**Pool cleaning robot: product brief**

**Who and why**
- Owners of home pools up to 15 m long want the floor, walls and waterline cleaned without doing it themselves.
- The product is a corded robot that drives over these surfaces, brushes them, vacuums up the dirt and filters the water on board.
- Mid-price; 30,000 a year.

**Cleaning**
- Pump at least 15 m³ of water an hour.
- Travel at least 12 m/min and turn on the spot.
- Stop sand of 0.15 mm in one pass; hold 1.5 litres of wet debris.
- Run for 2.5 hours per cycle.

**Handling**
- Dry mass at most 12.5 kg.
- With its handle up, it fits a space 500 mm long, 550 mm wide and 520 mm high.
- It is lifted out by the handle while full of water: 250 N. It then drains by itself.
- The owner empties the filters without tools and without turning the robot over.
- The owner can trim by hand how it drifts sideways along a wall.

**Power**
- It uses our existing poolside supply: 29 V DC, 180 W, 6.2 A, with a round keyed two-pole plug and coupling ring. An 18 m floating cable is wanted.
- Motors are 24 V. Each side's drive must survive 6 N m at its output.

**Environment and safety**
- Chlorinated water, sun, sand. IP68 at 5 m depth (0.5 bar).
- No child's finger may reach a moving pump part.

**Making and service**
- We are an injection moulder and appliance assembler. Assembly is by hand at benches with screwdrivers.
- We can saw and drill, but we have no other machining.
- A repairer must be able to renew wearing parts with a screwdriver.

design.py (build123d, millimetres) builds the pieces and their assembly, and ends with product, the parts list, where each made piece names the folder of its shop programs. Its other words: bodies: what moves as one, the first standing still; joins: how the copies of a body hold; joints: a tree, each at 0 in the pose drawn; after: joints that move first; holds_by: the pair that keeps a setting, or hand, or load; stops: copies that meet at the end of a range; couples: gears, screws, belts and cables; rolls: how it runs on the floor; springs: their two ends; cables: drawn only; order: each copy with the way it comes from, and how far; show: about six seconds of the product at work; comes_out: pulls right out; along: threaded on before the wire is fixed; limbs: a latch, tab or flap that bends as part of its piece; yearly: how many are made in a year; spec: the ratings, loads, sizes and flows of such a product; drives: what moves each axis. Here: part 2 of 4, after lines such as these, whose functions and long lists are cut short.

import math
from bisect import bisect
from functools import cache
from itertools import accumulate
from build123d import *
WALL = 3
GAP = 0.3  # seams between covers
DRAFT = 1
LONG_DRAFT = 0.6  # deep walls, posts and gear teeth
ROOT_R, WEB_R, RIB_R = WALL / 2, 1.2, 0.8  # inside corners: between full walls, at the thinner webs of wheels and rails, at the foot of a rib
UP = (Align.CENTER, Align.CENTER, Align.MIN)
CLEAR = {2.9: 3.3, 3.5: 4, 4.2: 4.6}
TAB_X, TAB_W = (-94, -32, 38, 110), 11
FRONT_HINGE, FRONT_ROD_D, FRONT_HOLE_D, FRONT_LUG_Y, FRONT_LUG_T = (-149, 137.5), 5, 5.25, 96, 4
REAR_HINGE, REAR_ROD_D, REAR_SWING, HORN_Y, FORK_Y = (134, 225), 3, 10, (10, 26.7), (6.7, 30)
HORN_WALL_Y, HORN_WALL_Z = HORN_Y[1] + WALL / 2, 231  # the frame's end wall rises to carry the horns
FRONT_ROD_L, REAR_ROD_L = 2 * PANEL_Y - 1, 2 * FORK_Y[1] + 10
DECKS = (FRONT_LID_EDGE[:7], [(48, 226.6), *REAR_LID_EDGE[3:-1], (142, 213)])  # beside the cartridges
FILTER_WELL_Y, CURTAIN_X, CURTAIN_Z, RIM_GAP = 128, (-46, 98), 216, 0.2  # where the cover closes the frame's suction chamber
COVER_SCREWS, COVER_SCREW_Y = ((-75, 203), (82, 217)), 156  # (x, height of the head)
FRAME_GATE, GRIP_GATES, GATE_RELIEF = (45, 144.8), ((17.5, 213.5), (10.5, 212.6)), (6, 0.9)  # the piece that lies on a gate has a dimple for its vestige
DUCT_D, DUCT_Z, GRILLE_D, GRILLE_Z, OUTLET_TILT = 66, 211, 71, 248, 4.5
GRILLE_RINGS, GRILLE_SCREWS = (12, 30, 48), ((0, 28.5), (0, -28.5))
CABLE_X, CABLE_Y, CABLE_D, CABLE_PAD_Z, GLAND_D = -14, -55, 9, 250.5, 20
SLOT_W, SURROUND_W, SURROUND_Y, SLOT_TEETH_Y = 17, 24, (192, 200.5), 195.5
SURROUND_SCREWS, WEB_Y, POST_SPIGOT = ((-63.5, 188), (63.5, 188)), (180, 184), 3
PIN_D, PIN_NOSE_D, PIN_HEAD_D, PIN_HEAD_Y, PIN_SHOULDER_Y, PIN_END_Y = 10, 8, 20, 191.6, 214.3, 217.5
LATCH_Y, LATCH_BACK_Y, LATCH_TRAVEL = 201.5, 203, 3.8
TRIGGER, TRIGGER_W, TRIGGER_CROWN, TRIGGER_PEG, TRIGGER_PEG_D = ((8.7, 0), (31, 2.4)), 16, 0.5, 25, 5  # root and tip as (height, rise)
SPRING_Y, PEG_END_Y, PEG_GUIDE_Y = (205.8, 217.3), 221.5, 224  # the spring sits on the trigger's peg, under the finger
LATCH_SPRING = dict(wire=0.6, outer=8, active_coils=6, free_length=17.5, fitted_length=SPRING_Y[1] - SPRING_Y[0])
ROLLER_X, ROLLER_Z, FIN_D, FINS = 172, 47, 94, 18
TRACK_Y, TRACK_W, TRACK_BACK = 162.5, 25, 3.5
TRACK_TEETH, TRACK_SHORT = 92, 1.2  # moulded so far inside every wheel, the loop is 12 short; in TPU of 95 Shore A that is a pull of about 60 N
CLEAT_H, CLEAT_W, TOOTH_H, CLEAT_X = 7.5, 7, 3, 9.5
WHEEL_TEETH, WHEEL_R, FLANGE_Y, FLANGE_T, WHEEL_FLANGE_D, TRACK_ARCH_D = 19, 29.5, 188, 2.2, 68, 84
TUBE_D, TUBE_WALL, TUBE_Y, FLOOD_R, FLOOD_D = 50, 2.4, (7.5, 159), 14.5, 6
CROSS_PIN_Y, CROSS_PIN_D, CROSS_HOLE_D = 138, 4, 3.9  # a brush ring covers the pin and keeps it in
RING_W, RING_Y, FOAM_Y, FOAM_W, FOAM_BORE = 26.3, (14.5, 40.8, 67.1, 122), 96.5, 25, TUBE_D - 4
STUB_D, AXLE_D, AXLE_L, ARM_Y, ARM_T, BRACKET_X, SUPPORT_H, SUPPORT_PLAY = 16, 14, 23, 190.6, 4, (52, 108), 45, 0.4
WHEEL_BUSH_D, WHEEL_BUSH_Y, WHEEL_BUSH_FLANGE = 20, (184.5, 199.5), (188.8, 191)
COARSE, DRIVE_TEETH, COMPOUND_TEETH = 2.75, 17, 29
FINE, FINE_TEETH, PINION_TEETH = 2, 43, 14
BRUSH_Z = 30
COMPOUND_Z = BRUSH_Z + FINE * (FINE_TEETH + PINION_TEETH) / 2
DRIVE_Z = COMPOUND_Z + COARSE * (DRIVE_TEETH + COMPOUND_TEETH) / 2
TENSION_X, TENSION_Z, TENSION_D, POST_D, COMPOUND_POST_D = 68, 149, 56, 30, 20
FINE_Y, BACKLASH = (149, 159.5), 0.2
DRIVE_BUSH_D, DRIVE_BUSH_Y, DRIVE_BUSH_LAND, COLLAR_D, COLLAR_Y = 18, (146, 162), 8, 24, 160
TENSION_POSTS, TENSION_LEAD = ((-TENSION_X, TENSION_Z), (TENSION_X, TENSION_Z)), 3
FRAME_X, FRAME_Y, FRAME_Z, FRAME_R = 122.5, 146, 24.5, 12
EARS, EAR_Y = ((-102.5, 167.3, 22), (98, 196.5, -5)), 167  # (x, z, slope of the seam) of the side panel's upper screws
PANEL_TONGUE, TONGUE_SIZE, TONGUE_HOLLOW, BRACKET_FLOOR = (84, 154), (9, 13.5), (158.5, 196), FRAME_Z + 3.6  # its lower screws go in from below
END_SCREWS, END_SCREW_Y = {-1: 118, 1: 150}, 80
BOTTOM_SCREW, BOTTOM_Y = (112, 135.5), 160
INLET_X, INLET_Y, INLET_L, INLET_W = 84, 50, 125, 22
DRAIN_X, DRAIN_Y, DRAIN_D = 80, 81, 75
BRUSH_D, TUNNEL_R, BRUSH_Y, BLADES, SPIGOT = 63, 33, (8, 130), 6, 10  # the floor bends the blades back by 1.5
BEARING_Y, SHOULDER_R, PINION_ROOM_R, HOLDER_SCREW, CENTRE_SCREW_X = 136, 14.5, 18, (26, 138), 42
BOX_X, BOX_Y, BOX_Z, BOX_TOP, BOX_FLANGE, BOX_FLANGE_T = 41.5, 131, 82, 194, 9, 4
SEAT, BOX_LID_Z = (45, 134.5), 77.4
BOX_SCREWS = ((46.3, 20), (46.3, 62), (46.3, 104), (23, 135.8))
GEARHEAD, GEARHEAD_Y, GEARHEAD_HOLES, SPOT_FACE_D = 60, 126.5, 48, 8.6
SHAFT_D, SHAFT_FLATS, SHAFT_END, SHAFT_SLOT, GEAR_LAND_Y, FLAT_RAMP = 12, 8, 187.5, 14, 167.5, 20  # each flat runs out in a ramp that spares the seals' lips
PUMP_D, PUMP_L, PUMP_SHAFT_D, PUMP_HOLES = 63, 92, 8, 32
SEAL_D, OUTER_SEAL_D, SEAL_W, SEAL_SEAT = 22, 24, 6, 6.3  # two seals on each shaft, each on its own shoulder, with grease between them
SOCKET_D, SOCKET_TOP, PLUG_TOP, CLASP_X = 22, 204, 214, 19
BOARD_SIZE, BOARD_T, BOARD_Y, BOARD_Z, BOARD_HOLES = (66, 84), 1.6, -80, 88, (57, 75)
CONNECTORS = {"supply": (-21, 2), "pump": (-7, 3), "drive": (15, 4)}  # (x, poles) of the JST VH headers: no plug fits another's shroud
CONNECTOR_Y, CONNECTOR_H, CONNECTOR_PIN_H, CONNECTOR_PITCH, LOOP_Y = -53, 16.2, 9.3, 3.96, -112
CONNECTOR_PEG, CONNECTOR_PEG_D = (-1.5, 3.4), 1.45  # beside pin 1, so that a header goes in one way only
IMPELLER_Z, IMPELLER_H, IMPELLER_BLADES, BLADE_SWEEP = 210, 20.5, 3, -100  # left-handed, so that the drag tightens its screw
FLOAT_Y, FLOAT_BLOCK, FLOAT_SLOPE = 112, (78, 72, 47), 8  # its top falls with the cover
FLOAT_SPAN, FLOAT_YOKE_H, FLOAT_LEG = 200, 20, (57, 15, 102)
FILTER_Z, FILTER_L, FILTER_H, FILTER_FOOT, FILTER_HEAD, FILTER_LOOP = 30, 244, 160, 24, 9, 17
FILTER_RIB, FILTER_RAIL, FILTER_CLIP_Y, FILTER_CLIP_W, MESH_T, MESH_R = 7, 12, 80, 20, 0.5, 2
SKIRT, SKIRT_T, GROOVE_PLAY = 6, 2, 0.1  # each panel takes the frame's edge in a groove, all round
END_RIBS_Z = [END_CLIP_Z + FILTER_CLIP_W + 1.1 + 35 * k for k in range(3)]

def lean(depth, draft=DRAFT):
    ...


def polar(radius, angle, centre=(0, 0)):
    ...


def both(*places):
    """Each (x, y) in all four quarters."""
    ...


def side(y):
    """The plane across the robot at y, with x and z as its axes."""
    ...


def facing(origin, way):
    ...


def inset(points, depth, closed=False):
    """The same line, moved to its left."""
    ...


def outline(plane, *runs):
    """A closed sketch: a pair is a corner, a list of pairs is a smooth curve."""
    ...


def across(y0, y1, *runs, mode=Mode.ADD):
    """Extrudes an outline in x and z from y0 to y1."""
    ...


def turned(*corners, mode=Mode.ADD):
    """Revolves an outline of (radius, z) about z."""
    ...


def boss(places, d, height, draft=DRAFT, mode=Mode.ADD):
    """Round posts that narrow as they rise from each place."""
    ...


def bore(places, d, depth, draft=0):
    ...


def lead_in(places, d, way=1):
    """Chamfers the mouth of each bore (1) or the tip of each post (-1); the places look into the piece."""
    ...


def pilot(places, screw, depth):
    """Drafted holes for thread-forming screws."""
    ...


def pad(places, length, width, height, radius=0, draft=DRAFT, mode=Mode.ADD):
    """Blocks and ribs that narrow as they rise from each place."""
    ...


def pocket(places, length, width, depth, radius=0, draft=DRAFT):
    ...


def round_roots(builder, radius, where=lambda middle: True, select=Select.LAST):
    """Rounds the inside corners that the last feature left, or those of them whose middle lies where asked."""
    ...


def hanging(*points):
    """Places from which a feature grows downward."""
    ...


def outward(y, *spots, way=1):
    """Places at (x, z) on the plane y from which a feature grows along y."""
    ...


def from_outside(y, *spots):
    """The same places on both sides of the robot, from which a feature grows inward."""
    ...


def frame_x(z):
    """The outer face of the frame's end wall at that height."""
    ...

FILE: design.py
def make_handle_latch():
    """Its nose drops between the teeth of the slot. A finger squeezes its trigger against the leg, in line with the spring and a long peg that guides it."""
    nose, r = SLOT_TEETH_Y + GAP, SLOT_W / 2 - 0.35
    (root, _), (tip, rise) = TRIGGER
    with BuildPart() as latch:
        across(-TRIGGER_W / 2, TRIGGER_W / 2, (0, LATCH_Y), (root, LATCH_Y), (tip, LATCH_Y + rise), (tip, LATCH_Y + rise + 2), (tip / 2, LATCH_Y + 2.5), (root, LATCH_BACK_Y), (0, LATCH_BACK_Y))
        for way in (1, -1):  # crowned, for the handle stands askew
            split(bisect_by=Plane((0, way * TRIGGER_W / 2, LATCH_Y + TRIGGER_CROWN), z_dir=Vector(0, 0, 1).rotate(Axis.X, way * 4.5)))
        turned((0, nose), (r - 0.4, nose), (r - 0.1, nose + 0.3), (r, LATCH_Y + 0.2), (r + 2.4, LATCH_Y + TRIGGER_CROWN), (r + 2.3, LATCH_BACK_Y), (0, LATCH_BACK_Y))
        boss([(TRIGGER_PEG, 0, LATCH_Y + rise)], LATCH_SPRING["outer"] + 0.4, SPRING_Y[0] - LATCH_Y - rise)
        boss([(TRIGGER_PEG, 0, SPRING_Y[0])], TRIGGER_PEG_D + 0.3, PEG_END_Y - SPRING_Y[0], LONG_DRAFT)
        lead_in(hanging((TRIGGER_PEG, 0, PEG_END_Y)), TRIGGER_PEG_D, -1)
        bore([(0, 0, nose)], PIN_D + 0.5, LATCH_BACK_Y - nose, LONG_DRAFT)
    return latch.part


def make_latch_spring():
    with BuildPart() as spring:
        Cylinder(LATCH_SPRING["outer"] / 2, LATCH_SPRING["fitted_length"], align=UP)
        Cylinder(LATCH_SPRING["outer"] / 2 - LATCH_SPRING["wire"], LATCH_SPRING["fitted_length"], align=UP, mode=Mode.SUBTRACT)
    return spring.part


# Hinge rods and outlet grille

def make_front_hinge_rod():
    with BuildPart() as rod:
        Cylinder(FRONT_ROD_D / 2, FRONT_ROD_L)
    return rod.part


def make_rear_hinge_rod():
    with BuildPart() as rod:
        Cylinder(REAR_ROD_D / 2, REAR_ROD_L)
    return rod.part


def make_outlet_grille():
    r = DUCT_D / 2 - 1
    with BuildPart() as grille:
        boss([(0, 0, 0)], GRILLE_D, 14)
        bore([(0, 0, 0)], 2 * r - 0.4, 14, -DRAFT)
        for d in GRILLE_RINGS:
            turned((d / 2 - 2, 0), (d / 2, 0), (d / 2 - 0.25, 14), (d / 2 - 1.75, 14))
        pad(PolarLocations((r + 7) / 2, 12), r - 4, 1.9, 14)
        boss(GRILLE_SCREWS, 7, 14)
        split(bisect_by=Plane((0, 0, 8.6), z_dir=Vector(0, 0, 1).rotate(Axis.Y, -OUTLET_TILT)), keep=Keep.BOTTOM)
        pilot(GRILLE_SCREWS, 2.9, 7.1)  # screwed on from inside the duct
    return grille.part


# Track, rollers and gears

# What the track is stretched round, anticlockwise, as (x, z, radius of its toothed face); the tension rollers bear on its cleats
DRIVE_R, TENSION_R = COARSE * (DRIVE_TEETH / 2 + 1), TENSION_D / 2 + TRACK_BACK + CLEAT_H
TRACK_WHEELS = [(ROLLER_X, ROLLER_Z, WHEEL_R - TRACK_SHORT), (TENSION_X, TENSION_Z, TRACK_SHORT - TENSION_R), (0, DRIVE_Z, DRIVE_R - TRACK_SHORT),
                (-TENSION_X, TENSION_Z, TRACK_SHORT - TENSION_R), (-ROLLER_X, ROLLER_Z, WHEEL_R - TRACK_SHORT)]
PITCH_LINE = 2.4  # from the toothed face


@cache
def track_line(out):
    """The loop that lies so far outside the track's toothed face, from the front of its lower run."""
    def heading(a, b):
        return math.degrees(math.atan2(b[1] - a[1], b[0] - a[0]) - math.asin((b[2] - a[2]) / math.dist(a[:2], b[:2])))

    edges = []
    for k, wheel in enumerate(TRACK_WHEELS):
        before, after = TRACK_WHEELS[k - 1], TRACK_WHEELS[(k + 1) % len(TRACK_WHEELS)]
        on, off = heading(before, wheel), heading(wheel, after)
        wrap = (off - on) % 360 if wheel[2] > 0 else -((on - off) % 360)
        arc = [polar(wheel[2] + out, on - 90 + wrap * share, wheel) for share in (0, 0.5, 1)]
        edges += [Edge.make_line(polar(before[2] + out, on - 90, before), arc[0]), Edge.make_three_point_arc(*arc)]
    return Wire(edges)


@cache
def track_teeth():
    """The place of each tooth on the toothed face, with y into the loop; every second one has a cleat behind it."""
    line = track_line(PITCH_LINE)
    shares = [((ROLLER_X + CLEAT_X) / line.length + k / TRACK_TEETH) % 1 for k in range(TRACK_TEETH)]
    return [Plane(line @ share, x_dir=line % share, z_dir=(0, 0, 1)).location * Pos(0, PITCH_LINE) for share in shares]


def gap_angle(x, z, toward):
    """The direction, from the wheel at (x, z), of the track's tooth that is nearest to the middle of its wrap."""
    tooth = min((place.position for place in track_teeth()), key=lambda p: math.dist((p.X, p.Y), polar(WHEEL_R, toward, (x, z))))
    return math.degrees(math.atan2(tooth.Y - z, tooth.X - x))


def make_track():
    with BuildPart() as track:
        with BuildSketch():
            add(Face(track_line(TRACK_BACK), [track_line(0)]))
            with Locations(*track_teeth()):
                Polygon((-3.2, -0.8), (3.2, -0.8), (1.6, TOOTH_H), (-1.6, TOOTH_H), align=None)
            with Locations(*track_teeth()[::2]):
                Polygon((-CLEAT_W / 2 - 0.3, 1 - TRACK_BACK), (-CLEAT_W / 2 + 0.3, -TRACK_BACK - CLEAT_H), (CLEAT_W / 2 - 0.3, -TRACK_BACK - CLEAT_H), (CLEAT_W / 2 + 0.3, 1 - TRACK_BACK), align=None)
        extrude(amount=TRACK_W / 2, both=True)
    return track.part


def gear_shape(z, module, teeth, thin=0):
    """Involute teeth of 20 degrees, one of them on +x; thin: what the draft takes off all round."""
    pitch = module * teeth / 2
    base, root, tip = pitch * math.cos(math.radians(20)), pitch - 1.25 * module - thin, pitch + module - thin

    def half(r):
        involute = lambda radius: math.tan(math.acos(base / radius)) - math.acos(base / radius)
        return math.degrees((math.pi * module / 4 - BACKLASH / 2 - thin) / pitch + involute(pitch) - involute(max(r, base)))

    foot = max(base, pitch - module)
    with BuildSketch(Plane.XY.offset(z)) as gear:
        with BuildLine(mode=Mode.PRIVATE) as tooth:
            for way in (-1, 1):
                Line(polar(root, way * half(foot)), polar(foot, way * half(foot)))
                ThreePointArc(*[polar(r, way * half(r)) for r in (foot, pitch, tip)])
            Line(polar(tip, -half(tip)), polar(tip, half(tip)))
            Line(polar(root, half(foot)), polar(root, 360 / teeth - half(foot)))
        make_face([edge.rotate(Axis.Z, 360 * k / teeth) for k in range(teeth) for edge in tooth.edges()])
    return gear.sketch


def gear_rim(z0, z1, module, teeth):
    """Teeth that are full at z0 and drafted toward z1."""
    loft([gear_shape(z0, module, teeth), gear_shape(z1, module, teeth, lean(z1 - z0, LONG_DRAFT))], ruled=True)


def core_out(floor, mouth, hub, rim, spokes=0, height=0, thick=2):
    """Hollows a wheel from the mouth down to its web, where hub and rim have these radii. The spokes stand so high on the web, and all corners between them are rounded."""
    def ring(z0, z1, step=0):
        turned(*[(r + way * (lean(z - floor, LONG_DRAFT) - step), z) for r, way in ((hub, -1), (rim, 1)) for z in (z0, z1)[::way]])

    level = floor + height if spokes else mouth
    with BuildPart() as hollow:
        ring(floor, level, 0.15 if spokes else 0)  # the spokes' fillets end on a step
        if spokes:
            pad([Pos(0, 0, floor) * place for place in PolarLocations((hub + rim) / 2, spokes)], rim - hub + 4, thick, height, draft=LONG_DRAFT, mode=Mode.SUBTRACT)
        fillet([edge for edge in hollow.edges() if abs((edge @ 0.5).Z - level) > 0.1], WEB_R)
        if spokes:
            ring(level, mouth)
    add(hollow.part, mode=Mode.SUBTRACT)


def shaft_seat(section, land, lead):
    """A parallel land above the section, and a drafted lead-in below it."""
    extrude(section, land, mode=Mode.SUBTRACT)
    extrude(section, lead, dir=(0, 0, -1), taper=-LONG_DRAFT, mode=Mode.SUBTRACT)


def make_drive_gear():
    """The shaft's screw draws the hub's closed end down on it, so that the tapered flats drive without play along their whole length."""
    web, hollow, face = DRIVE_BUSH_Y[1] + GAP, COARSE * (DRIVE_TEETH / 2 - 1.25) - 2.3, FLANGE_Y + FLANGE_T
    with BuildPart() as gear:
        gear_rim(FLANGE_Y, web, COARSE, DRIVE_TEETH)
        boss([(0, 0, FLANGE_Y)], 61, FLANGE_T, 5)
        core_out(web + 2.5, face, SHAFT_D / 2 + 3.2, hollow, 6, 14.5)
        with BuildPart(mode=Mode.SUBTRACT):  # the gear motor's shaft, with two flats
            boss(hanging((0, 0, SHAFT_END)), SHAFT_D + 0.16, SHAFT_END - web, -LONG_DRAFT)
            pocket(hanging(*[(0, way * (SHAFT_FLATS / 2 + 2), SHAFT_END) for way in (1, -1)]), SHAFT_D + 1, 4, SHAFT_END - GEAR_LAND_Y, draft=LONG_DRAFT)
        lead_in([(0, 0, web)], SHAFT_D + 0.7)
        bore([(0, 0, SHAFT_END)], 5.3, face - SHAFT_END)
    return gear.part


def make_drive_bush():
    """Carries the shaft beside the drive gear, so that the track's pull goes into the frame; its key lies in the collar's slot."""
    inner, outer = DRIVE_BUSH_Y
    with BuildPart() as bush:
        boss(hanging((0, 0, COLLAR_Y)), DRIVE_BUSH_D, COLLAR_Y - inner, LONG_DRAFT)
        lead_in([(0, 0, inner)], DRIVE_BUSH_D - 2 * lean(COLLAR_Y - inner, LONG_DRAFT), -1)
        boss([(0, 0, COLLAR_Y)], COLLAR_D, outer - COLLAR_Y)
        pad(hanging((DRIVE_BUSH_D / 2 - 2, 0, COLLAR_Y)), 5, SHAFT_SLOT - GAP, WALL)
        with BuildSketch(Plane.XY.offset(outer - DRIVE_BUSH_LAND), mode=Mode.PRIVATE) as seat:
            Circle(SHAFT_D / 2 + 0.1)
        shaft_seat(seat.sketch, DRIVE_BUSH_LAND, outer - DRIVE_BUSH_LAND - inner)
        lead_in([(0, 0, inner)], SHAFT_D + 0.4)
    return bush.part


def make_wheel_bush():
    """Takes the wear in place of the frame; its key lies in the arm's notch."""
    (inner, outer), (back, front) = WHEEL_BUSH_Y, WHEEL_BUSH_FLANGE
    with BuildPart() as bush:
        boss([(0, 0, front)], WHEEL_BUSH_D, outer - front, LONG_DRAFT)
        lead_in(hanging((0, 0, outer)), WHEEL_BUSH_D - 2 * lean(outer - front, LONG_DRAFT), -1)
        boss(hanging((0, 0, front)), WHEEL_BUSH_D + 10, front - back)
        boss(hanging((0, 0, back)), WHEEL_BUSH_D + 0.4, back - inner)
        pad([(WHEEL_BUSH_D / 2 - 1, 0, front)], WALL, WHEEL_BUSH_D, ARM_Y + ARM_T - front)
        bore([(0, 0, inner)], STUB_D + 0.25 + 2 * lean(ARM_Y - inner, LONG_DRAFT), outer - inner, LONG_DRAFT)
        lead_in([(0, 0, inner)], STUB_D + 0.3)
    return bush.part


def post_bore(d, z0):
    """A running fit on a drafted post of the frame."""
    bore([(0, 0, z0)], d + 0.45, FLANGE_Y - z0, LONG_DRAFT)
    lead_in([(0, 0, z0)], d + 0.45)


def make_compound_gear():
    (inner, disc), hub = FINE_Y, COMPOUND_POST_D / 2 + 2.8
    fine_room, coarse_room = FINE * (FINE_TEETH / 2 - 1.25) - 2.4, COARSE * (COMPOUND_TEETH / 2 - 1.25) - 2.5
    with BuildPart() as gear:
        gear_rim(disc, inner, FINE, FINE_TEETH)
        boss([(0, 0, disc)], FINE * (FINE_TEETH + 2) + 1, 2.5, 5)
        gear_rim(disc + 2.5, FLANGE_Y - 0.5, COARSE, COMPOUND_TEETH)
        boss(hanging((0, 0, FLANGE_Y)), 2 * hub, 1, 0)  # the hub stands proud of the teeth
        core_out(disc, inner, hub, fine_room)
        core_out(disc + 2.5, FLANGE_Y, hub, coarse_room, 10, 19.5)
        post_bore(COMPOUND_POST_D, inner)
    return gear.part


def make_tension_roller():
    z = TRACK_Y - 1
    with BuildPart() as roller:
        boss([(0, 0, z + TENSION_LEAD)], TENSION_D, FLANGE_Y - z - TENSION_LEAD, LONG_DRAFT)
        boss(hanging((0, 0, z + TENSION_LEAD)), TENSION_D, TENSION_LEAD, 35)  # leads it in past the cleats
        core_out(z + 2.5, FLANGE_Y, POST_D / 2 + 2.7, TENSION_D / 2 - 2.8, 8, 19.5, 1.8)
        post_bore(POST_D, z)
    return roller.part


PLUG_PLAY = 0.3
PLUG_D, HUB_END_Y, PLUG_Y = TUBE_D - 2 * (TUBE_WALL + PLUG_PLAY), TUBE_Y[0] + 22, CROSS_PIN_Y - 8
GUIDE_SEAT_Y, HUB_BOSS_Y = TUBE_Y[1] - 0.2, TUBE_Y[0] + 16


def flood_holes(z):
    """They let the water into a roller tube, whose air would float the robot."""
    bore([Pos(0, 0, z) * place for place in PolarLocations(FLOOD_R, 3, 30)], FLOOD_D, WALL, -DRAFT)


def end_wheel_blank():
    web, face, stub_end = TUBE_Y[1], FLANGE_Y + FLANGE_T, ARM_Y + 9.5
    with BuildPart() as wheel:
        boss(hanging((0, 0, FLANGE_Y)), 2 * WHEEL_R, FLANGE_Y - web - WALL, LONG_DRAFT)
        with BuildPart(mode=Mode.PRIVATE) as groove:
            with BuildSketch(Plane.XY.offset(FLANGE_Y)):
                Polygon((WHEEL_R - TOOTH_H - 0.3, -2), (WHEEL_R + 0.5, -3.8), (WHEEL_R + 0.5, 3.8), (WHEEL_R - TOOTH_H - 0.3, 2), align=None)
            extrude(amount=web - FLANGE_Y, taper=-LONG_DRAFT)
            fillet([edge for edge in groove.edges() if edge.center().X < WHEEL_R and edge.center().Z > web + 1], RIB_R)
        with PolarLocations(0, WHEEL_TEETH):
            add(groove.part, mode=Mode.SUBTRACT)
        boss([(0, 0, FLANGE_Y)], WHEEL_FLANGE_D, FLANGE_T, 5)
        boss(hanging((0, 0, web + WALL)), TUBE_D + 1.4, WALL)
        turned((PLUG_D / 2, web), (PLUG_D / 2, web - 6), (PLUG_D / 2 - 0.3, PLUG_Y + 1), (PLUG_D / 2 - 1, PLUG_Y), (PLUG_D / 2 - 2.6, PLUG_Y), (PLUG_D / 2 - 3, web))
        round_roots(wheel, WEB_R, lambda p: math.hypot(p.X, p.Y) < PLUG_D / 2 - 1)
        round_roots(wheel, PLUG_PLAY, lambda p: math.hypot(p.X, p.Y) < PLUG_D / 2 + 1, Select.ALL)  # all that the tube's end leaves room for
        boss([(0, 0, face)], STUB_D + 1, stub_end - face, 0)
        core_out(web + WALL, stub_end, STUB_D / 2 + lean(ARM_Y - web - WALL, LONG_DRAFT), WHEEL_R - 5.5, 6, 21)
        lead_in(hanging((0, 0, stub_end)), STUB_D - 2 * lean(stub_end - ARM_Y, LONG_DRAFT), -1)
        bore([(0, 0, web)], STUB_D - 5, stub_end - web - 2.5, LONG_DRAFT)
        flood_holes(web)
    return wheel.part


def cross_pin_hole():
    with Locations((0, 0, CROSS_PIN_Y)):
        Cylinder(CROSS_HOLE_D / 2, TUBE_D + 2, rotation=(0, 90, 0), mode=Mode.SUBTRACT)


def make_end_wheel():
    with BuildPart() as wheel:
        add(end_wheel_blank())
        cross_pin_hole()
    return wheel.part


def make_roller_tube():
    """PVC pipe 50 x 2.4."""
    with BuildPart() as tube:
        boss([(0, 0, TUBE_Y[0])], TUBE_D, TUBE_Y[1] - TUBE_Y[0], 0)
        bore([(0, 0, TUBE_Y[0])], TUBE_D - 2 * TUBE_WALL, TUBE_Y[1] - TUBE_Y[0])
        cross_pin_hole()
    return tube.part


def make_guide_ring():
    """Captive between the end wheel and the last brush ring."""
    z0, z1, r = RING_Y[-1] + RING_W + 0.7, TRACK_Y - 0.8, TUBE_D / 2 + 0.2
    with BuildPart() as ring:
        turned((r + 0.4, z0), (r + 2.3, z0), (r + 2.5, z1 - 2.5), (30.4, z1 - 2.5), (30.6, z0), (32.8, z0), (33, z1), (r + 1.1, z1), (r + 1, GUIDE_SEAT_Y), (r, GUIDE_SEAT_Y), (r, z1 - 7))
    return ring.part


def make_roller_hub():
    """Captive between the tube and the centre support; its rim is stepped."""
    z, r = TUBE_Y[0], PLUG_D / 2
    with BuildPart() as hub:
        turned((0, z - 2.5), (32, z - 2.5), (31.9, z + 1.5), (31, z + 1.5), (30.9, RING_Y[0]), (28.9, RING_Y[0]), (28.7, z), (r, z), (r, z + 7), (r - 0.3, HUB_END_Y - 1), (r - 1, HUB_END_Y),
               (r - 2.5, HUB_END_Y), (r - 2.9, z), (AXLE_D / 2 + 2.8, z), (AXLE_D / 2 + 2.5, HUB_BOSS_Y), (0, HUB_BOSS_Y))
        round_roots(hub, WEB_R, lambda p: math.hypot(p.X, p.Y) < r - 1)
        round_roots(hub, RIB_R, lambda p: p.Z < z + 1 and math.hypot(p.X, p.Y) > r + 1, Select.ALL)
        round_roots(hub, PLUG_PLAY, lambda p: p.Z < z + 1, Select.ALL)  # all that the tube's end leaves room for
        bore([(0, 0, z - 2.5)], AXLE_D + 0.4, 20, LONG_DRAFT)
        lead_in([(0, 0, z - 2.5)], AXLE_D + 0.4)
        flood_holes(z - 2.5)
    return hub.part


def make_brush_ring():
    with BuildPart() as ring:
        boss([(0, 0, 0)], TUBE_D + 9, RING_W, LONG_DRAFT)
        with BuildPart(mode=Mode.PRIVATE) as fin:
            with BuildSketch():
                Polygon((TUBE_D / 2 + 2, -1.5), (FIN_D / 2, -0.8), (FIN_D / 2, 0.8), (TUBE_D / 2 + 2, 1.5), align=None)
            extrude(amount=RING_W - 1.5, taper=LONG_DRAFT)
        with PolarLocations(0, FINS):
            add(fin.part)
        bore([(0, 0, 0)], TUBE_D - 2, RING_W, LONG_DRAFT)  # stretched over the tube
    return ring.part


def make_climbing_ring():
    """Open-celled PVA sponge: it soaks, goes soft and grips wet tile."""
    with BuildPart() as ring:
        boss([(0, 0, 0)], 2 * ROLLER_Z, FOAM_W, 0)
        bore([(0, 0, 0)], FOAM_BORE, FOAM_W)  # stretched over the tube
    return ring.part


def make_centre_support():
    """Its foot slides up into a slot of the frame's end wall. The origin is on the roller's axis, the frame at -x."""
    wall, low = FRAME_X - ROLLER_X, FRAME_Z - ROLLER_Z
    with BuildPart() as support:
        with BuildSketch(Plane.XZ):
            Polygon((wall - WALL - 1, low), (-20, low), (4, -14), (4, 14), (-20, low + SUPPORT_H), (wall - WALL - 1, low + SUPPORT_H), align=None)
            Circle(15)
        extrude(amount=1.8, both=True)
        for way in (1, -1):
            pad(outward(0, *[(x, low + SUPPORT_H / 2) for x in (wall - WALL - 1.35, wall + 1.8)], way=way), 2.6, SUPPORT_H, 9)
            round_roots(support, ROOT_R, lambda p: p.X > wall + 2 and abs(p.Z - low - SUPPORT_H / 2) < 1)  # the other corners take the frame's wall
            boss(outward(0, (0, 0), way=way), AXLE_D + 4, TUBE_Y[0] - 2.8)
            round_roots(support, ROOT_R)
            boss(outward(0, (0, 0), way=way), AXLE_D + 0.1, AXLE_L, LONG_DRAFT)
            lead_in(outward(way * AXLE_L, (0, 0), way=-way), AXLE_D + 0.1 - 2 * lean(AXLE_L, LONG_DRAFT), -1)
        for way in (1, -1):
            bore(outward(0, (0, 0), way=way), AXLE_D - 5, AXLE_L + 1, -LONG_DRAFT)
    return support.part


# The middle brush

CORE_R, SLOT_FLOOR, STRIP_PLAY, STRIP_LEAD = 14, 9, 0.25, 4
STRIP_FOOT = [(SLOT_FLOOR, -2.5), (SLOT_FLOOR + 3, -2.5), (SLOT_FLOOR + 3, -1), (CORE_R, -1)]
BRUSH_L = BRUSH_Y[1] - BRUSH_Y[0]


def brush_core_outline():
    """Six T-slots round a square bore."""
    half = [(r + way * STRIP_PLAY, w - STRIP_PLAY) for (r, w), way in zip(STRIP_FOOT, (-1, 1, 1, 0))]
    slot = [(CORE_R - 0.6, -4), *half[::-1], *[(r, -w) for r, w in half], (CORE_R - 0.6, 4)]
    return [polar(math.hypot(r, w), 360 * k / BLADES + math.degrees(math.atan2(w, r))) for k in range(BLADES) for r, w in slot]


def make_brush_core():
    with BuildPart() as core:
        with BuildSketch(Plane.XY.offset(BRUSH_Y[0])):
            Polygon(*brush_core_outline(), align=None)
            Rectangle(SPIGOT, SPIGOT, mode=Mode.SUBTRACT)
        extrude(amount=BRUSH_L)
    return core.part


def make_brush_strip():
    """Four bladed heads, each on two stalks from a foot that slides into the core."""
    tip, heads = BRUSH_D / 2, 4
    half = [*STRIP_FOOT[:-1], (tip - 7, -1), (tip - 6.6, -3), (tip - 5.6, -3), (tip - 5, -1.2), (tip - 3.6, -1.2), (tip - 3.2, -2.6), (tip - 2.2, -2.6), (tip - 1.8, -0.9), (tip, -0.5)]
    step = BRUSH_L / heads
    with BuildPart() as strip:
        with BuildSketch(Plane.XY.offset(BRUSH_Y[0])):
            Polygon(*half, *[(r, -w) for r, w in half[::-1]], align=None)
        extrude(amount=BRUSH_L)
        for z, inward in zip(BRUSH_Y, (1, -1)):  # the foot is pointed at both ends
            for way in (1, -1):
                wedge = outline(Plane.YZ, (way * 1.2, z), (way * 2.5, z), (way * 2.5, z + inward * STRIP_LEAD))
                extrude(wedge, CORE_R, dir=(1, 0, 0), mode=Mode.SUBTRACT)
            across(-3, 3, (SLOT_FLOOR, z), (SLOT_FLOOR + 1.2, z), (SLOT_FLOOR, z + inward * STRIP_LEAD), mode=Mode.SUBTRACT)
        with Locations(*[(CORE_R + 1, 0, BRUSH_Y[0] + step * k / 2) for k in range(2 * heads + 1)]):
            Box(tip - CORE_R - 8.5, 8, 5, align=(Align.MIN, Align.CENTER, Align.CENTER), mode=Mode.SUBTRACT)
        with Locations(*[(tip - 4, 0, BRUSH_Y[0] + step * k) for k in range(1, heads)]):
            Box(10, 8, 1.5, mode=Mode.SUBTRACT)
    return strip.part


def spigot(z, way):
    """A square that slips into the brush core and drives it."""
    with BuildPart() as square:
        pad([Plane((0, 0, z), x_dir=(1, 0, 0), z_dir=(0, 0, way))], SPIGOT - 0.2, SPIGOT - 0.2, 18, 1, LONG_DRAFT)
    return square.part

def make_brush_pinion():
    inner, outer = FINE_Y
    with BuildPart() as pinion:
        gear_rim(inner - 0.5, outer - 0.4, FINE, PINION_TEETH)
        turned((0, inner - 0.5), (9.5, inner - 0.5), (9.4, BEARING_Y + 9), (7.55, BEARING_Y + 9), (7.46, BEARING_Y), (7.2, BRUSH_Y[1]), (0, BRUSH_Y[1]))  # seat for a bearing 6002
        add(spigot(BRUSH_Y[1], -1))
        bore(hanging((0, 0, outer)), 17, outer - inner - 2, DRAFT)
        bore(hanging((0, 0, outer)), 9.8, outer - BRUSH_Y[1] - 2.5, DRAFT)
        bore(hanging((0, 0, BRUSH_Y[1] + 3)), 5, 19, LONG_DRAFT)
    return pinion.part


def make_brush_collar():
    """Shuts the core's slots, and lies against the bearing's inner ring."""
    z = BRUSH_Y[1]
    with BuildPart() as collar:
        turned((7.6, z), (CORE_R - 0.5, z), (CORE_R - 0.7, z + 2), (9.8, z + 2), (9.7, BEARING_Y), (7.7, BEARING_Y))
    return collar.part


def make_brush_end_cap():
    z = BRUSH_Y[0]
    with BuildPart() as cap:
        boss(hanging((0, 0, z)), 2 * CORE_R - 1, 2.5, 5)
        boss(hanging((0, 0, z - 2.5)), 9, z - 2.5 - GAP)
        lead_in([(0, 0, GAP)], 8.8, -1)
        add(spigot(z, 1))
        bore(hanging((0, 0, z + 18)), 5, z + 15.5, LONG_DRAFT)
    return cap.part


BOTTOM_Z = FRAME_Z - WALL


def make_brush_holder():
    """Cradles a bearing 6002 and covers the pinion."""
    x, y = HOLDER_SCREW
    with BuildPart() as holder:
        for y0, y1, r in ((BEARING_Y - 3, BEARING_Y + 12, 18.7), (BEARING_Y + 9.5, BOTTOM_Y + 1.5, 20.5)):
            boss(outward(y0, (0, BRUSH_Z)), 2 * r, y1 - y0, 0)
        split(bisect_by=Plane.XY.offset(BOTTOM_Z), keep=Keep.BOTTOM)
        pad(hanging((0, y, BOTTOM_Z)), 2 * x + 11, 11, WALL, 5)
        for y0, y1, r in ((BEARING_Y - 4, BOTTOM_Y + 2, SHOULDER_R), (BEARING_Y - 0.1, BEARING_Y + 9.1, 16), (BEARING_Y + 12, BOTTOM_Y + 2, PINION_ROOM_R)):
            bore(outward(y0, (0, BRUSH_Z)), 2 * r, y1 - y0)
        bore(hanging((x, y, BOTTOM_Z), (-x, y, BOTTOM_Z)), CLEAR[4.2], WALL)
    return holder.part


def make_brush_centre_bearing():
    with BuildPart() as bearing:
        with BuildSketch(Plane.XZ):
            Polygon((-CENTRE_SCREW_X + 11, BOTTOM_Z - 1), (CENTRE_SCREW_X - 11, BOTTOM_Z - 1), (0, BRUSH_Z + 6), align=None)
        extrude(amount=1.5, both=True)
        for way in (1, -1):
            pad(outward(0, (0, BOTTOM_Z - WALL / 2), way=way), 2 * CENTRE_SCREW_X + 11, WALL, 5, draft=LONG_DRAFT)
            boss(outward(0, (0, BRUSH_Z), way=way), 14.4, BRUSH_Y[0] - 2.8)
        for way in (1, -1):
            bore(outward(0, (0, BRUSH_Z), way=way), 9.2, 6, -DRAFT)
        bore(hanging((CENTRE_SCREW_X, 0, BOTTOM_Z + 1), (-CENTRE_SCREW_X, 0, BOTTOM_Z + 1)), CLEAR[4.2], WALL + 2)
    return bearing.part


# Frame and bottom

NOTCH_R = WHEEL_BUSH_D / 2 + 0.05
ARM = [(BRACKET_X[1] - 1.5, FRAME_Z + 0.5), (BRACKET_X[1] + 4, FRAME_Z + 0.5), (145, 34), (ROLLER_X - NOTCH_R - 1, 34), (ROLLER_X - NOTCH_R, 35.5), (ROLLER_X - NOTCH_R, ROLLER_Z), (ROLLER_X + NOTCH_R, ROLLER_Z),
       (ROLLER_X + NOTCH_R, 36), (ROLLER_X + 17, 38), [(ROLLER_X + 20, ROLLER_Z), (ROLLER_X + 14, ROLLER_Z + 15), (ROLLER_X - 4, 68)], (BRACKET_X[1] - 1.5, 68)]
ARM_DRAFT = [(BRACKET_X[1], ARM_Y), (ROLLER_X + 70, ARM_Y + 1.4)]  # the arm's inner face, from above
SADDLE_R, HORN_HOLE_D, SEAT_CORE = 19, REAR_ROD_D + 0.2, BOX_LID_Z - FRAME_Z - 16
BRACKET_TOP, CHEEK_H, RIB_Y, EAR_SCREWS = 68, 18, 160, [(x, z) for x, z, _ in EARS]
HORN = [(123, 195), (124.2, 195), (127, 212), (125.6, 219.4), (REAR_HINGE[0] + 0.9, REAR_HINGE[1] - 2.8), (REAR_HINGE[0], REAR_HINGE[1] + 2.9), (123, HORN_WALL_Z - 1)]  # the lid's heel swings in under it


def frame_y(z):
    """The outer face of the frame's side wall at that height."""
    return FRAME_Y + lean(z - FRAME_Z, LONG_DRAFT)


def lifting_ribs():
    """The lifting load goes through two cheeks, and down two ribs to the bracket."""
    root, foot = FRAME_Y - 1, BRACKET_TOP - 2
    for x, z in SURROUND_SCREWS:
        top = z + CHEEK_H / 2
        pad(outward(root, (x - 4.5, z), (x + 4.5, z)), 2.6, CHEEK_H, WEB_Y[0] - POST_SPIGOT - root, draft=LONG_DRAFT)
        pad(outward(root, (x - 4.5, (top + foot) / 2), (x + 4.5, (top + foot) / 2)), 2.6, top - foot, RIB_Y - root, draft=LONG_DRAFT)


def frame_side():
    """Half the frame as a block, with what stands on its side wall: posts, ledge, brackets and arms."""
    root, face, under = FRAME_Y - 1, ARM_Y + ARM_T, FRAME_Z - 10
    posts = ((TENSION_POSTS, POST_D, TRACK_Y - 1), ([(0, COMPOUND_Z)], COMPOUND_POST_D, FINE_Y[0]))
    brackets, (long, high) = [(end * sum(BRACKET_X) / 2, (FRAME_Z + 0.2 + BRACKET_TOP) / 2) for end in (1, -1)], (BRACKET_X[1] - BRACKET_X[0] + 1, BRACKET_TOP - FRAME_Z - 0.2)
    with BuildPart() as half:
        less = lean(FRAME_Z - under, LONG_DRAFT)
        pad([(0, 0, under)], 2 * (FRAME_X - less), 2 * (FRAME_Y - less), CURTAIN_Z - RIM_GAP - under, FRAME_R - less, -LONG_DRAFT)
        split(bisect_by=Plane.XZ, keep=Keep.BOTTOM)
        pad(outward(root - 5, (0, FRAME_Z)), 2 * FRAME_X - 8, 2 * (WALL + lean(5, LONG_DRAFT)), face - root + 5, draft=LONG_DRAFT)
        pad(outward(root, *brackets), long, high, face - root, draft=LONG_DRAFT)
        for spots, d, shoulder in posts:
            boss(outward(root, *spots), d + 2 * lean(shoulder - root, LONG_DRAFT), FLANGE_Y - root, LONG_DRAFT)
            for size in ((d + 6, 2), (2, d + 6)):
                pad(outward(root, *spots), *size, shoulder - 0.3 - root, draft=LONG_DRAFT)
        boss(outward(root, (0, DRIVE_Z)), COLLAR_D + 1, COLLAR_Y - root)
        boss(outward(root, *EAR_SCREWS), 8.6, EAR_Y - root, LONG_DRAFT)
        pad(outward(root, *SURROUND_SCREWS), 9.4, 9.4, WEB_Y[0] - POST_SPIGOT - GAP - root, draft=LONG_DRAFT)
        lifting_ribs()
        round_roots(half, ROOT_R, lambda p: p.Z < BRACKET_TOP + 1 and p.Y > frame_y(p.Z) + 1, Select.ALL)
        round_roots(half, WEB_R, lambda p: p.Y < frame_y(p.Z) + 0.05, Select.ALL)
        extrude(outline(Plane.YZ, (0, under), (face, under), (face, FRAME_Z + lean(face - root, LONG_DRAFT)), (root, FRAME_Z), (0, FRAME_Z)), FRAME_X + 1, both=True, mode=Mode.SUBTRACT)
        for spots, d, shoulder in posts:
            floor = frame_y(spots[0][1])
            lead_in(outward(FLANGE_Y, *spots, way=-1), d - 2 * lean(FLANGE_Y - shoulder, LONG_DRAFT), -1)
            bore(outward(floor, *spots), d - 5.4, FLANGE_Y - floor, -LONG_DRAFT)
            round_roots(half, WEB_R, lambda p: p.Y < floor + 0.1)
        lifting_ribs()
        floor = frame_y(brackets[0][1])
        pocket(outward(floor, *brackets), long - 7, high - 6.8, face - floor, ROOT_R + 0.5, -LONG_DRAFT)
        round_roots(half, ROOT_R)
        pad(outward(face - 1, *[(x, FRAME_Z + 1.4) for x in TAB_X]), TAB_W, 1.8, 4.5)
        for end in (1, -1):
            with BuildPart():
                across(ARM_Y, face, *[[(end * x, z) for x, z in run] if isinstance(run, list) else (end * run[0], run[1]) for run in ARM])
                bore(outward(ARM_Y, (end * ROLLER_X, ROLLER_Z)), 2 * NOTCH_R, ARM_T)
                extrude(outline(Plane.XY, *[(end * x, y) for x, y in (*ARM_DRAFT, (ARM_DRAFT[1][0], ARM_Y - 1), (ARM_DRAFT[0][0], ARM_Y - 1))]), 80, dir=(0, 0, 1), mode=Mode.SUBTRACT)
                pad(outward(face, *[(end * 132, z) for z in (46, 56, 66)]), 52, 2, 2.5)
                pad(outward(face, *[(end * x, 56) for x in (124, 141, 157)]), 2, 20, 2.4)
            round_roots(half, ROOT_R, lambda p: p.Y < ARM_Y + 0.5 and FRAME_Z + 10 < p.Z < BRACKET_TOP - 10 and abs(p.X - end * BRACKET_X[1]) < 1, Select.ALL)
        boss(outward(root, *SURROUND_SCREWS), 9, WEB_Y[0] - root, LONG_DRAFT)
        for x, z in COVER_SCREWS:
            pad(outward(root, (x, z - WALL - 8)), 8.4, 16, COVER_SCREW_Y + 4.4 - root, 1, LONG_DRAFT)
    return half.part


def frame_room():
    with BuildPart() as room:
        pad([(0, 0, FRAME_Z)], 2 * (FRAME_X - WALL), 2 * (FRAME_Y - WALL), 240, FRAME_R - WALL, -LONG_DRAFT)
    return room.part


def frame_blank():
    with BuildPart() as frame:
        add(frame_side())
        mirror(about=Plane.XZ)
        for edge in DECKS:
            under = inset(edge, -WALL - RIM_GAP)
            across(-160, 160, under, (under[-1][0], 250), (under[0][0], 250), mode=Mode.SUBTRACT)
        across(-HORN_WALL_Y, HORN_WALL_Y, (FRAME_X - 2, 205), (frame_x(205), 205), (frame_x(HORN_WALL_Z), HORN_WALL_Z - 0.1), (FRAME_X - 2, HORN_WALL_Z))
        add(frame_room(), mode=Mode.SUBTRACT)
        # seats of the motor box and bosses for the bottom panel, each tied to the wall
        for (x, y), d, height in ((SEAT, 10.6, BOX_LID_Z - FRAME_Z), (BOTTOM_SCREW, 8.6, 17)):
            boss([(*spot, FRAME_Z) for spot in both((x, y))], d, height, LONG_DRAFT)
            pad([(*spot, FRAME_Z) for spot in both((x, (y + FRAME_Y + 1) / 2))], 2.6, FRAME_Y - y - 4, height - 1, draft=LONG_DRAFT)
        pilot(hanging(*[(*spot, BOX_LID_Z) for spot in both(SEAT)]), 4.2, 14)
        bore([(*spot, FRAME_Z) for spot in both(SEAT)], 5.6, SEAT_CORE, LONG_DRAFT)
        pilot([(*spot, FRAME_Z) for spot in both(BOTTOM_SCREW)], 4.2, 15)
        pilot([*from_outside(EAR_Y, *EAR_SCREWS), *from_outside(WEB_Y[0], *SURROUND_SCREWS)], 4.2, EAR_Y - FRAME_Y - WALL)
        pocket(hanging(*[(x, way * (RIB_Y - 5.5), z + 5) for x, z in SURROUND_SCREWS for way in (1, -1)]), 5.4, 10, 7)  # cores out the post behind its screw
        bore(from_outside(COLLAR_Y, (0, DRIVE_Z)), DRIVE_BUSH_D + 0.05, COLLAR_Y - FRAME_Y + WALL, LONG_DRAFT)
        with BuildPart(mode=Mode.SUBTRACT):
            for way in (1, -1):
                with BuildSketch(side(way * FRAME_Y)):  # the drive shaft drops in from above
                    with Locations((0, DRIVE_Z + 50)):
                        SlotCenterToCenter(100, SHAFT_SLOT, 90)
                extrude(amount=COLLAR_Y - FRAME_Y, both=True)
                extrude(arch_shape(way * (FRAME_Y - WALL - 1), SADDLE_R + 0.3), BOTTOM_Y + 2 - FRAME_Y + WALL + 1, dir=(0, way, 0))
        pilot(hanging(*[(x, way * COVER_SCREW_Y, z - WALL) for x, z in COVER_SCREWS for way in (1, -1)]), 4.2, 14)
        pocket(hanging(*[(x, way * (COVER_SCREW_Y - 6), z - WALL) for x, z in COVER_SCREWS for way in (1, -1)]), 3.6, 3.8, 14)
        with BuildPart():  # horns for the rear lid's hinge
            with BuildSketch(*[side(way * y) for y in HORN_Y for way in (1, -1)]):
                Polygon(*HORN, align=None)
                with Locations(REAR_HINGE):
                    Circle(3)
            extrude(amount=WALL / 2, both=True)
        bore([(*spot, FRAME_Z) for spot in both(PANEL_TONGUE)], CLEAR[4.2], BRACKET_FLOOR - FRAME_Z)
        for end, z in END_SCREWS.items():
            bore([facing((end * (FRAME_X - 5), way * END_SCREW_Y, z), (end, 0, 0)) for way in (1, -1)], CLEAR[4.2], 10)
            with Locations((end * FRAME_X, 0, FRAME_Z)):
                Box(10, 3.8, SUPPORT_H + SUPPORT_PLAY, align=UP, mode=Mode.SUBTRACT)
    return frame.part


def make_frame():
    with BuildPart() as frame:
        add(frame_blank())
        bore(outward(-HORN_WALL_Y, REAR_HINGE), HORN_HOLE_D, 2 * HORN_WALL_Y)
    return frame.part


def arch_shape(y, r):
    """An arch over the middle brush, open below."""
    with BuildSketch(side(y)) as arch:
        with BuildLine():
            top = CenterArc((0, BRUSH_Z), r, 2, 176)
            Polyline(top @ 1, (-r - 0.45, BOTTOM_Z - 1), (r + 0.45, BOTTOM_Z - 1), top @ 0)
        make_face()
    return arch.sketch


def brush_tunnel(grow):
    with BuildPart() as tunnel:
        extrude(arch_shape(0, TUNNEL_R + grow), BEARING_Y, both=True)
        pad([(0, 0, BOTTOM_Z - 1)], 90, 2 * (BRUSH_Y[1] + 1.8 + grow), 50, mode=Mode.INTERSECT)
    return tunnel.part


INLETS = [(end * INLET_X, -end * INLET_Y) for end in (1, -1)]
DRAINS = [(end * DRAIN_X, end * DRAIN_Y) for end in (1, -1)]


@cache
def make_bottom_panel():
    with BuildPart() as panel:
        pad(hanging((0, 0, FRAME_Z)), 2 * FRAME_X, 2 * BOTTOM_Y, WALL, 3, 5)
        add(brush_tunnel(WALL))
        extrude(arch_shape(0, SADDLE_R), BEARING_Y + 11, both=True)
        split(bisect_by=Plane.XY.offset(BOTTOM_Z))
        round_roots(panel, ROOT_R, lambda p: abs(p.Y) < BEARING_Y, Select.ALL)
        bosses = [(*spot, BOTTOM_Z) for spot in (*both(HOLDER_SCREW), (CENTRE_SCREW_X, 0), (-CENTRE_SCREW_X, 0))]
        boss(bosses, 8.4, 17)
        add(brush_tunnel(0), mode=Mode.SUBTRACT)
        round_roots(panel, ROOT_R)
        extrude(arch_shape(0, SHOULDER_R), BOTTOM_Y + 1, both=True, mode=Mode.SUBTRACT)
        for way in (1, -1):
            extrude(arch_shape(way * (BEARING_Y - 0.1), 16), 9.2, dir=(0, way, 0), mode=Mode.SUBTRACT)  # seat of a bearing 6002
            extrude(arch_shape(way * (BEARING_Y + 11), 17.5), 15, dir=(0, way, 0), mode=Mode.SUBTRACT)
        pilot(bosses, 4.2, 15)
        bore([(*spot, BOTTOM_Z) for spot in both(BOTTOM_SCREW, PANEL_TONGUE)], CLEAR[4.2], WALL)
        bore(hanging((*FRAME_GATE, FRAME_Z)), *GATE_RELIEF, 15)
        pad([(*spot, FRAME_Z) for spot in INLETS], INLET_W + 4.8, INLET_L + 4.8, FILTER_Z + 8 - FRAME_Z, 4)
        round_roots(panel, WEB_R)
        pocket([(*spot, FRAME_Z) for spot in INLETS], INLET_W, INLET_L, 15, 2, -DRAFT)
        pocket(hanging(*[(*spot, FRAME_Z) for spot in INLETS]), INLET_W, INLET_L, WALL, 2, -35)
        with BuildSketch(Plane.XY.offset(BOTTOM_Z)):
            with Locations(*DRAINS):
                Circle(DRAIN_D / 2 - 6)
                Circle(8, mode=Mode.SUBTRACT)
                with PolarLocations(DRAIN_D / 4, 6):
                    Rectangle(DRAIN_D / 2, 4, mode=Mode.SUBTRACT)
                Circle(2.5)
        extrude(amount=WALL, mode=Mode.SUBTRACT)
        # the cartridges stand on these ribs, between these guides; those at the sides also hold the panels' lower rails shut
        pad([(*spot, FRAME_Z) for spot in both((INLET_X, FILTER_L / 2 - 2))], 2 * (FILTER_FOOT - SKIRT - 2), 2, FILTER_Z - FRAME_Z + 0.05)
        round_roots(panel, RIB_R)
        pad([(*spot, FRAME_Z) for spot in both((INLET_X, FILTER_L / 2 + SKIRT_T + 1.6))], 2 * FILTER_FOOT, 2.4, 16)
        round_roots(panel, RIB_R)
        guides = [(*spot, FRAME_Z) for spot in both(*[(INLET_X + way * (FILTER_FOOT + FILTER_RIB + 1.7), 40) for way in (1, -1)])]
        pad(guides, 2.4, 30, 10)
        round_roots(panel, RIB_R)
        pad([(x, y, z + 10) for x, y, z in guides], 2.4 - 2 * lean(10), 30 - 2 * lean(10), 2, draft=18)
    return panel.part


def make_drain_disc():
    """A flap valve: suction holds it shut, and it lets the water out when the robot is lifted."""
    with BuildPart() as disc:
        turned((0, -2), (8, -2), (DRAIN_D / 2, -1.2), (DRAIN_D / 2, 0), (2.5, 0), (2.5, WALL), (3.2, WALL), (3.2, WALL + 0.6), (1.5, WALL + 4), (0, WALL + 4))
    return disc.part


# The motor unit

BOX_CEILING = BOX_TOP - WALL
GEARHEAD_SCREWS = [(a, DRIVE_Z + b) for a, b in both((GEARHEAD_HOLES / 2, GEARHEAD_HOLES / 2))]
PUMP_SCREWS = both((PUMP_HOLES / 2, PUMP_HOLES / 2))
CLASP_SCREWS = [(CABLE_X + way * CLASP_X, CABLE_Y) for way in (1, -1)]
BOARD_SCREWS = [(x, BOARD_Y + y) for x, y in both((BOARD_HOLES[0] / 2, BOARD_HOLES[1] / 2))]
FLOAT_PEGS = both((18, FLOAT_Y))
SEAL_Y = BOX_Y - 0.5
GASKET_T, GASKET_W, GASKET_GAP = 2, 3.4, 1.6


def box_y(z):
    return BOX_Y - lean(z - BOX_Z, LONG_DRAFT)


def spot_face_y(z):
    """The flat seat of a gearhead screw's seal at that height."""
    return box_y(z + SPOT_FACE_D / 2) - 0.2


def seal_seats(floor):
    for k, d in enumerate((SEAL_D, OUTER_SEAL_D)):
        bore([floor.offset(k * SEAL_SEAT)], d, SEAL_SEAT)
        lead_in([floor.offset((k + 1) * SEAL_SEAT).reverse()], d)


@cache
def make_motor_box():
    with BuildPart() as box:
        pad([(0, 0, BOX_Z)], 2 * BOX_X, 2 * BOX_Y, BOX_TOP - BOX_Z, 8, LONG_DRAFT)
        fillet(box.edges().group_by(Axis.Z)[-1], 4)
        pad([(0, 0, BOX_Z)], 2 * (BOX_X + BOX_FLANGE), 2 * (BOX_Y + BOX_FLANGE), BOX_FLANGE_T, 6)
        pad([(*spot, BOX_Z) for spot in both(*[(BOX_X, y) for _, y in BOX_SCREWS[:3]])], 6, 3.4, 95, draft=LONG_DRAFT)
        round_roots(box, RIB_R, lambda p: BOX_Z + 10 < p.Z < BOX_Z + 90)
        round_roots(box, ROOT_R, lambda p: p.Z < BOX_Z + 10, Select.ALL)
        boss([(*spot, BOX_Z) for spot in both(*BOX_SCREWS)], 7.4, 14)
        boss([(0, 0, BOX_TOP)], OUTER_SEAL_D + 5.6, 2 * SEAL_SEAT)
        boss([(CABLE_X, CABLE_Y, BOX_TOP)], SOCKET_D + 6, SOCKET_TOP - BOX_TOP)
        round_roots(box, WEB_R, lambda p: p.Z > BOX_TOP - 1, Select.ALL)
        boss([(*spot, BOX_TOP) for spot in CLASP_SCREWS], 7.6, PLUG_TOP - BOX_TOP)
        boss([(*spot, BOX_TOP) for spot in FLOAT_PEGS], 4.4, 14)
        for way in (1, -1):
            boss(outward(way * (BOX_Y - 2), (0, DRIVE_Z), way=way), OUTER_SEAL_D + 5.6, SEAL_Y + 2 * SEAL_SEAT - BOX_Y + 2)
            round_roots(box, ROOT_R)
        pocket([(0, 0, BOX_Z)], 2 * (BOX_X - WALL), 2 * (BOX_Y - WALL), BOX_CEILING - BOX_Z, 5, LONG_DRAFT)
        round_roots(box, ROOT_R)
        for way in (1, -1):
            lands = [(end * GEARHEAD_HOLES / 2 + aside, way * (GEARHEAD_Y + 1), DRIVE_Z - GEARHEAD / 2) for end in (1, -1) for aside in (3.1, -3.1)]
            with Locations(*lands):
                Box(1.6, 2, BOX_CEILING + 1 - DRIVE_Z + GEARHEAD / 2, align=UP)  # ribs that set the gearhead square
            seal_seats(Plane((0, way * SEAL_Y, DRIVE_Z), x_dir=(1, 0, 0), z_dir=(0, way, 0)))  # for shaft seals 12 x 22 x 6 and 12 x 24 x 6
            bore(outward(way * (GEARHEAD_Y - 1), (0, DRIVE_Z), way=way), 18.1, 10)
            bore(outward(way * (GEARHEAD_Y - 1), *GEARHEAD_SCREWS, way=way), 4.3, 10)
            bore([facing((x, way * spot_face_y(z), z), (0, way, 0)) for x, z in GEARHEAD_SCREWS], SPOT_FACE_D, 2)
        seal_seats(Plane.XY.offset(BOX_TOP))  # for shaft seals 8 x 22 x 6 and 8 x 24 x 6
        bore([(CABLE_X, CABLE_Y, BOX_TOP)], SOCKET_D, 12)
        lead_in(hanging((CABLE_X, CABLE_Y, SOCKET_TOP)), SOCKET_D)
        bore([(0, 0, BOX_CEILING)], 18.1, WALL)
        bore([(CABLE_X, CABLE_Y, BOX_CEILING)], 15, WALL)
        bore([(*spot, BOX_CEILING) for spot in PUMP_SCREWS], 4.3, WALL)
        pilot(hanging(*[(*spot, PLUG_TOP) for spot in CLASP_SCREWS]), 3.5, 18)
        pilot([(*spot, BOX_Z) for spot in both(*BOX_SCREWS)], 3.5, 12)
        bore([(*spot, BOX_Z) for spot in both(SEAT)], CLEAR[4.2], BOX_FLANGE_T)
    return box.part


def make_motor_box_lid():
    top = BOX_Z - GASKET_GAP
    with BuildPart() as lid:
        pad([(0, 0, BOX_LID_Z)], 2 * (BOX_X + BOX_FLANGE), 2 * (BOX_Y + BOX_FLANGE), BOX_Z - BOX_LID_Z, 6)
        pocket([(0, 0, top)], 2 * BOX_X + 4, 2 * BOX_Y + 4, GASKET_GAP, 10, -DRAFT)
        pad([(0, 0, top)], 2 * (BOX_X - WALL) - 0.4, 2 * (BOX_Y - WALL) - 0.4, 5, 5)  # pilot
        pocket([(0, 0, top)], 2 * (BOX_X - WALL) - 4.4, 2 * (BOX_Y - WALL) - 4.4, 5, 3, -DRAFT)
        pad([(0, y, top) for y in (-30, -10, 10, 30)], 2 * (BOX_X - WALL) - 3, 2, 4)
        pad([(0, -BOARD_Y, top)], 54, 74, 14, 5)  # pocket for the desiccant
        pocket([(0, -BOARD_Y, top)], 50, 70, 14, 3, -DRAFT)
        boss([(*spot, top) for spot in BOARD_SCREWS], 6.4, BOARD_Z - top)
        pilot(hanging(*[(*spot, BOARD_Z) for spot in BOARD_SCREWS]), 2.9, 8.6)
        bore([(*spot, BOX_LID_Z) for spot in both(*BOX_SCREWS)], CLEAR[3.5], 5)
        bore([(*spot, BOX_LID_Z) for spot in both(SEAT)], CLEAR[4.2], 5)
    return lid.part


GASKET = [(2 * (BOX_X - WALL + out), 2 * (BOX_Y - WALL + out), 5 + out) for out in (0.2 + GASKET_W, 0.2)]  # it has room to bulge in the lid's groove


def make_box_gasket():
    with BuildPart() as gasket:
        with BuildSketch():
            RectangleRounded(*GASKET[0])
            RectangleRounded(*GASKET[1], mode=Mode.SUBTRACT)
        extrude(amount=GASKET_T)
    return gasket.part


# Radial sections of one helical blade, as (plane, tip radius, height)
BLADE = [(Plane.XZ.rotated((0, 0, BLADE_SWEEP * k / 5)), r, 2 + k * (IMPELLER_H - 3.5) / 5) for k, r in enumerate((25, 30.5, 32, 32, 32, 29))]
BLADE_HEEL = [(BLADE[-1][0], BLADE[-1][2]), (Plane.XZ.rotated((0, 0, BLADE_SWEEP - 12)), 0.3)]  # the line on the hub that falls from a blade's upper end


def make_impeller():
    hub = PUMP_SHAFT_D / 2 + 3
    with BuildPart() as impeller:
        with BuildPart(mode=Mode.PRIVATE) as blade:
            loft([outline(plane, (5, z - 1.1), (r, z - 1.1), (r, z + 1.1), (5, z + 1.1)) for plane, r, z in BLADE])
            loft([outline(plane, (5.5, 0), (hub + 0.1, 0), (hub + 0.1 + lean(z), z), (5.5, z)) for plane, _, z in BLADE])  # under a blade the hub's draft is reversed
            loft([outline(plane, (5.5, 0), (hub + 0.1, 0), (hub + 0.1 + lean(z), z + 0.2), (5.5, z + 0.2)) for plane, z in BLADE_HEEL], ruled=True)
        with PolarLocations(0, IMPELLER_BLADES):
            add(blade.part)
        boss([(0, 0, 0)], 2 * hub, IMPELLER_H + 1)
        with BuildSketch(Plane.XY.offset(IMPELLER_H - 8.5), mode=Mode.PRIVATE) as seat:  # the pump motor's shaft, with one flat
            Circle(PUMP_SHAFT_D / 2 + 0.03)
            with Locations((-1, 0)):
                Rectangle(PUMP_SHAFT_D + 0.06, PUMP_SHAFT_D + 1, mode=Mode.INTERSECT)
        shaft_seat(seat.sketch, 7, IMPELLER_H - 8.5)
        bore([(0, 0, 0)], 4.3, IMPELLER_H + 1)
    return impeller.part


def make_cable_clasp():
    """Holds plug and socket down; the cable passes through its open side."""
    with BuildPart() as clasp:
        with BuildSketch():
            SlotCenterToCenter(2 * CLASP_X, 9)
            Circle(13)
            with Locations((0, -10)):
                SlotCenterToCenter(20, CABLE_D + 1, 90, mode=Mode.SUBTRACT)
            with Locations((CLASP_X, 0), (-CLASP_X, 0)):
                Circle(CLEAR[3.5] / 2, mode=Mode.SUBTRACT)
        extrude(amount=WALL)
    return clasp.part


def make_body_float():
    """Sits on the motor box, with two legs down the frame's wall. It makes the robot so light in water that the pump's jet holds it on a wall."""
    (width, length, height), (leg, thick, drop) = FLOAT_BLOCK, FLOAT_LEG
    yoke = FILTER_WELL_Y + 0.5 + thick / 2 - FLOAT_Y  # clear of the cartridges' way
    inner = yoke + thick / 2 - 1 - length
    with BuildPart() as foam:
        pad([(0, inner + length / 2, 0)], width, length, height + 1, 6, 2)
        split(bisect_by=Plane((0, inner, height), z_dir=Vector(0, 0, 1).rotate(Axis.X, -FLOAT_SLOPE)), keep=Keep.BOTTOM)
        fillet(foam.faces().sort_by(Axis.Z)[-1].edges(), 4)
        for z, span in ((0, FLOAT_SPAN), (FLOAT_YOKE_H, width - 20)):
            with BuildSketch(Plane((0, yoke, z))):
                RectangleRounded(span, thick - 2 * lean(z), 5)
        loft(ruled=True)
        pad(hanging(*[(end * (FLOAT_SPAN - leg) / 2, yoke, 0) for end in (1, -1)]), leg, thick, drop, 5)
        fillet(foam.edges().group_by(Axis.Z)[0], 3)
        bore([(x, 0, 0) for x, _ in FLOAT_PEGS[::2]], 4, 15, DRAFT)
    return foam.part


def header_peg(poles):
    return (CONNECTOR_PEG[0] - (poles - 1) * CONNECTOR_PITCH / 2, CONNECTOR_PEG[1])


def make_control_board():
    with BuildPart() as board:
        with BuildSketch():
            Rectangle(*BOARD_SIZE)
            with GridLocations(*BOARD_HOLES, 2, 2):
                Circle(1.6, mode=Mode.SUBTRACT)
            for x, poles in CONNECTORS.values():
                with Locations((x, CONNECTOR_Y - BOARD_Y)):
                    with GridLocations(CONNECTOR_PITCH, 0, poles, 1):
                        Circle(0.85, mode=Mode.SUBTRACT)
                    with Locations(header_peg(poles)):
                        Circle(CONNECTOR_PEG_D / 2, mode=Mode.SUBTRACT)
        extrude(amount=BOARD_T)
    return board.part


# Filter cartridges

FILTER_LEAN = math.degrees(math.atan2(FILTER_FOOT - FILTER_HEAD, FILTER_H))
VALVE = (INLET_W + 8, INLET_L + 8)
MEDIUM = tuple(size - 2 * (WALL + SKIRT_T + 1) for size in (FILTER_L, FILTER_H))  # clear of the fillet inside the panel's skirt


def filter_edge(z):
    """How far the frame's sloping edge lies from the middle of the cartridge at that height."""
    return FILTER_FOOT - z * (FILTER_FOOT - FILTER_HEAD) / FILTER_H


def filter_band(grow=0):
    """The floor, ends and roof of an A-frame that is open to both sides."""
    middles = [Plane((0, 0, FILTER_H / 2), x_dir=(0, 1, 0), z_dir=(way, 0, 0)) for way in (1, -1)]
    with BuildPart() as band:
        pad(middles, FILTER_L + 2 * grow, FILTER_H + 2 * grow, FILTER_FOOT + 1, draft=LONG_DRAFT)
        pocket(middles, FILTER_L - 2 * (WALL + grow), FILTER_H - 2 * (WALL + grow), FILTER_FOOT + 1, draft=-LONG_DRAFT)
        across(-FILTER_L, FILTER_L, *[(way * filter_edge(z), z) for way in (1, -1) for z in (-WALL, FILTER_H + WALL)[::way]], mode=Mode.INTERSECT)
    return band.part


def make_filter_frame():
    """The inlet is in its floor."""
    with BuildPart() as frame:
        add(filter_band())
        for way in (1, -1):
            for z in END_RIBS_Z:
                pad([Plane((0, end * (FILTER_L / 2 + 1.5), z), x_dir=(0, 1, 0), z_dir=(way, 0, 0)) for end in (1, -1)], 5, 2, filter_edge(z) - SKIRT - 1)
        with BuildSketch(Plane.YZ):  # loop to lift it by
            with Locations((0, FILTER_H + (FILTER_LOOP - WALL) / 2)):
                RectangleRounded(56, FILTER_LOOP + WALL, 5)
                SlotOverall(44, FILTER_LOOP - 7, mode=Mode.SUBTRACT)
        extrude(amount=1.4, both=True)
        pocket([(0, -INLET_Y, -1)], *VALVE, WALL + 2, 5, 0)
    return frame.part
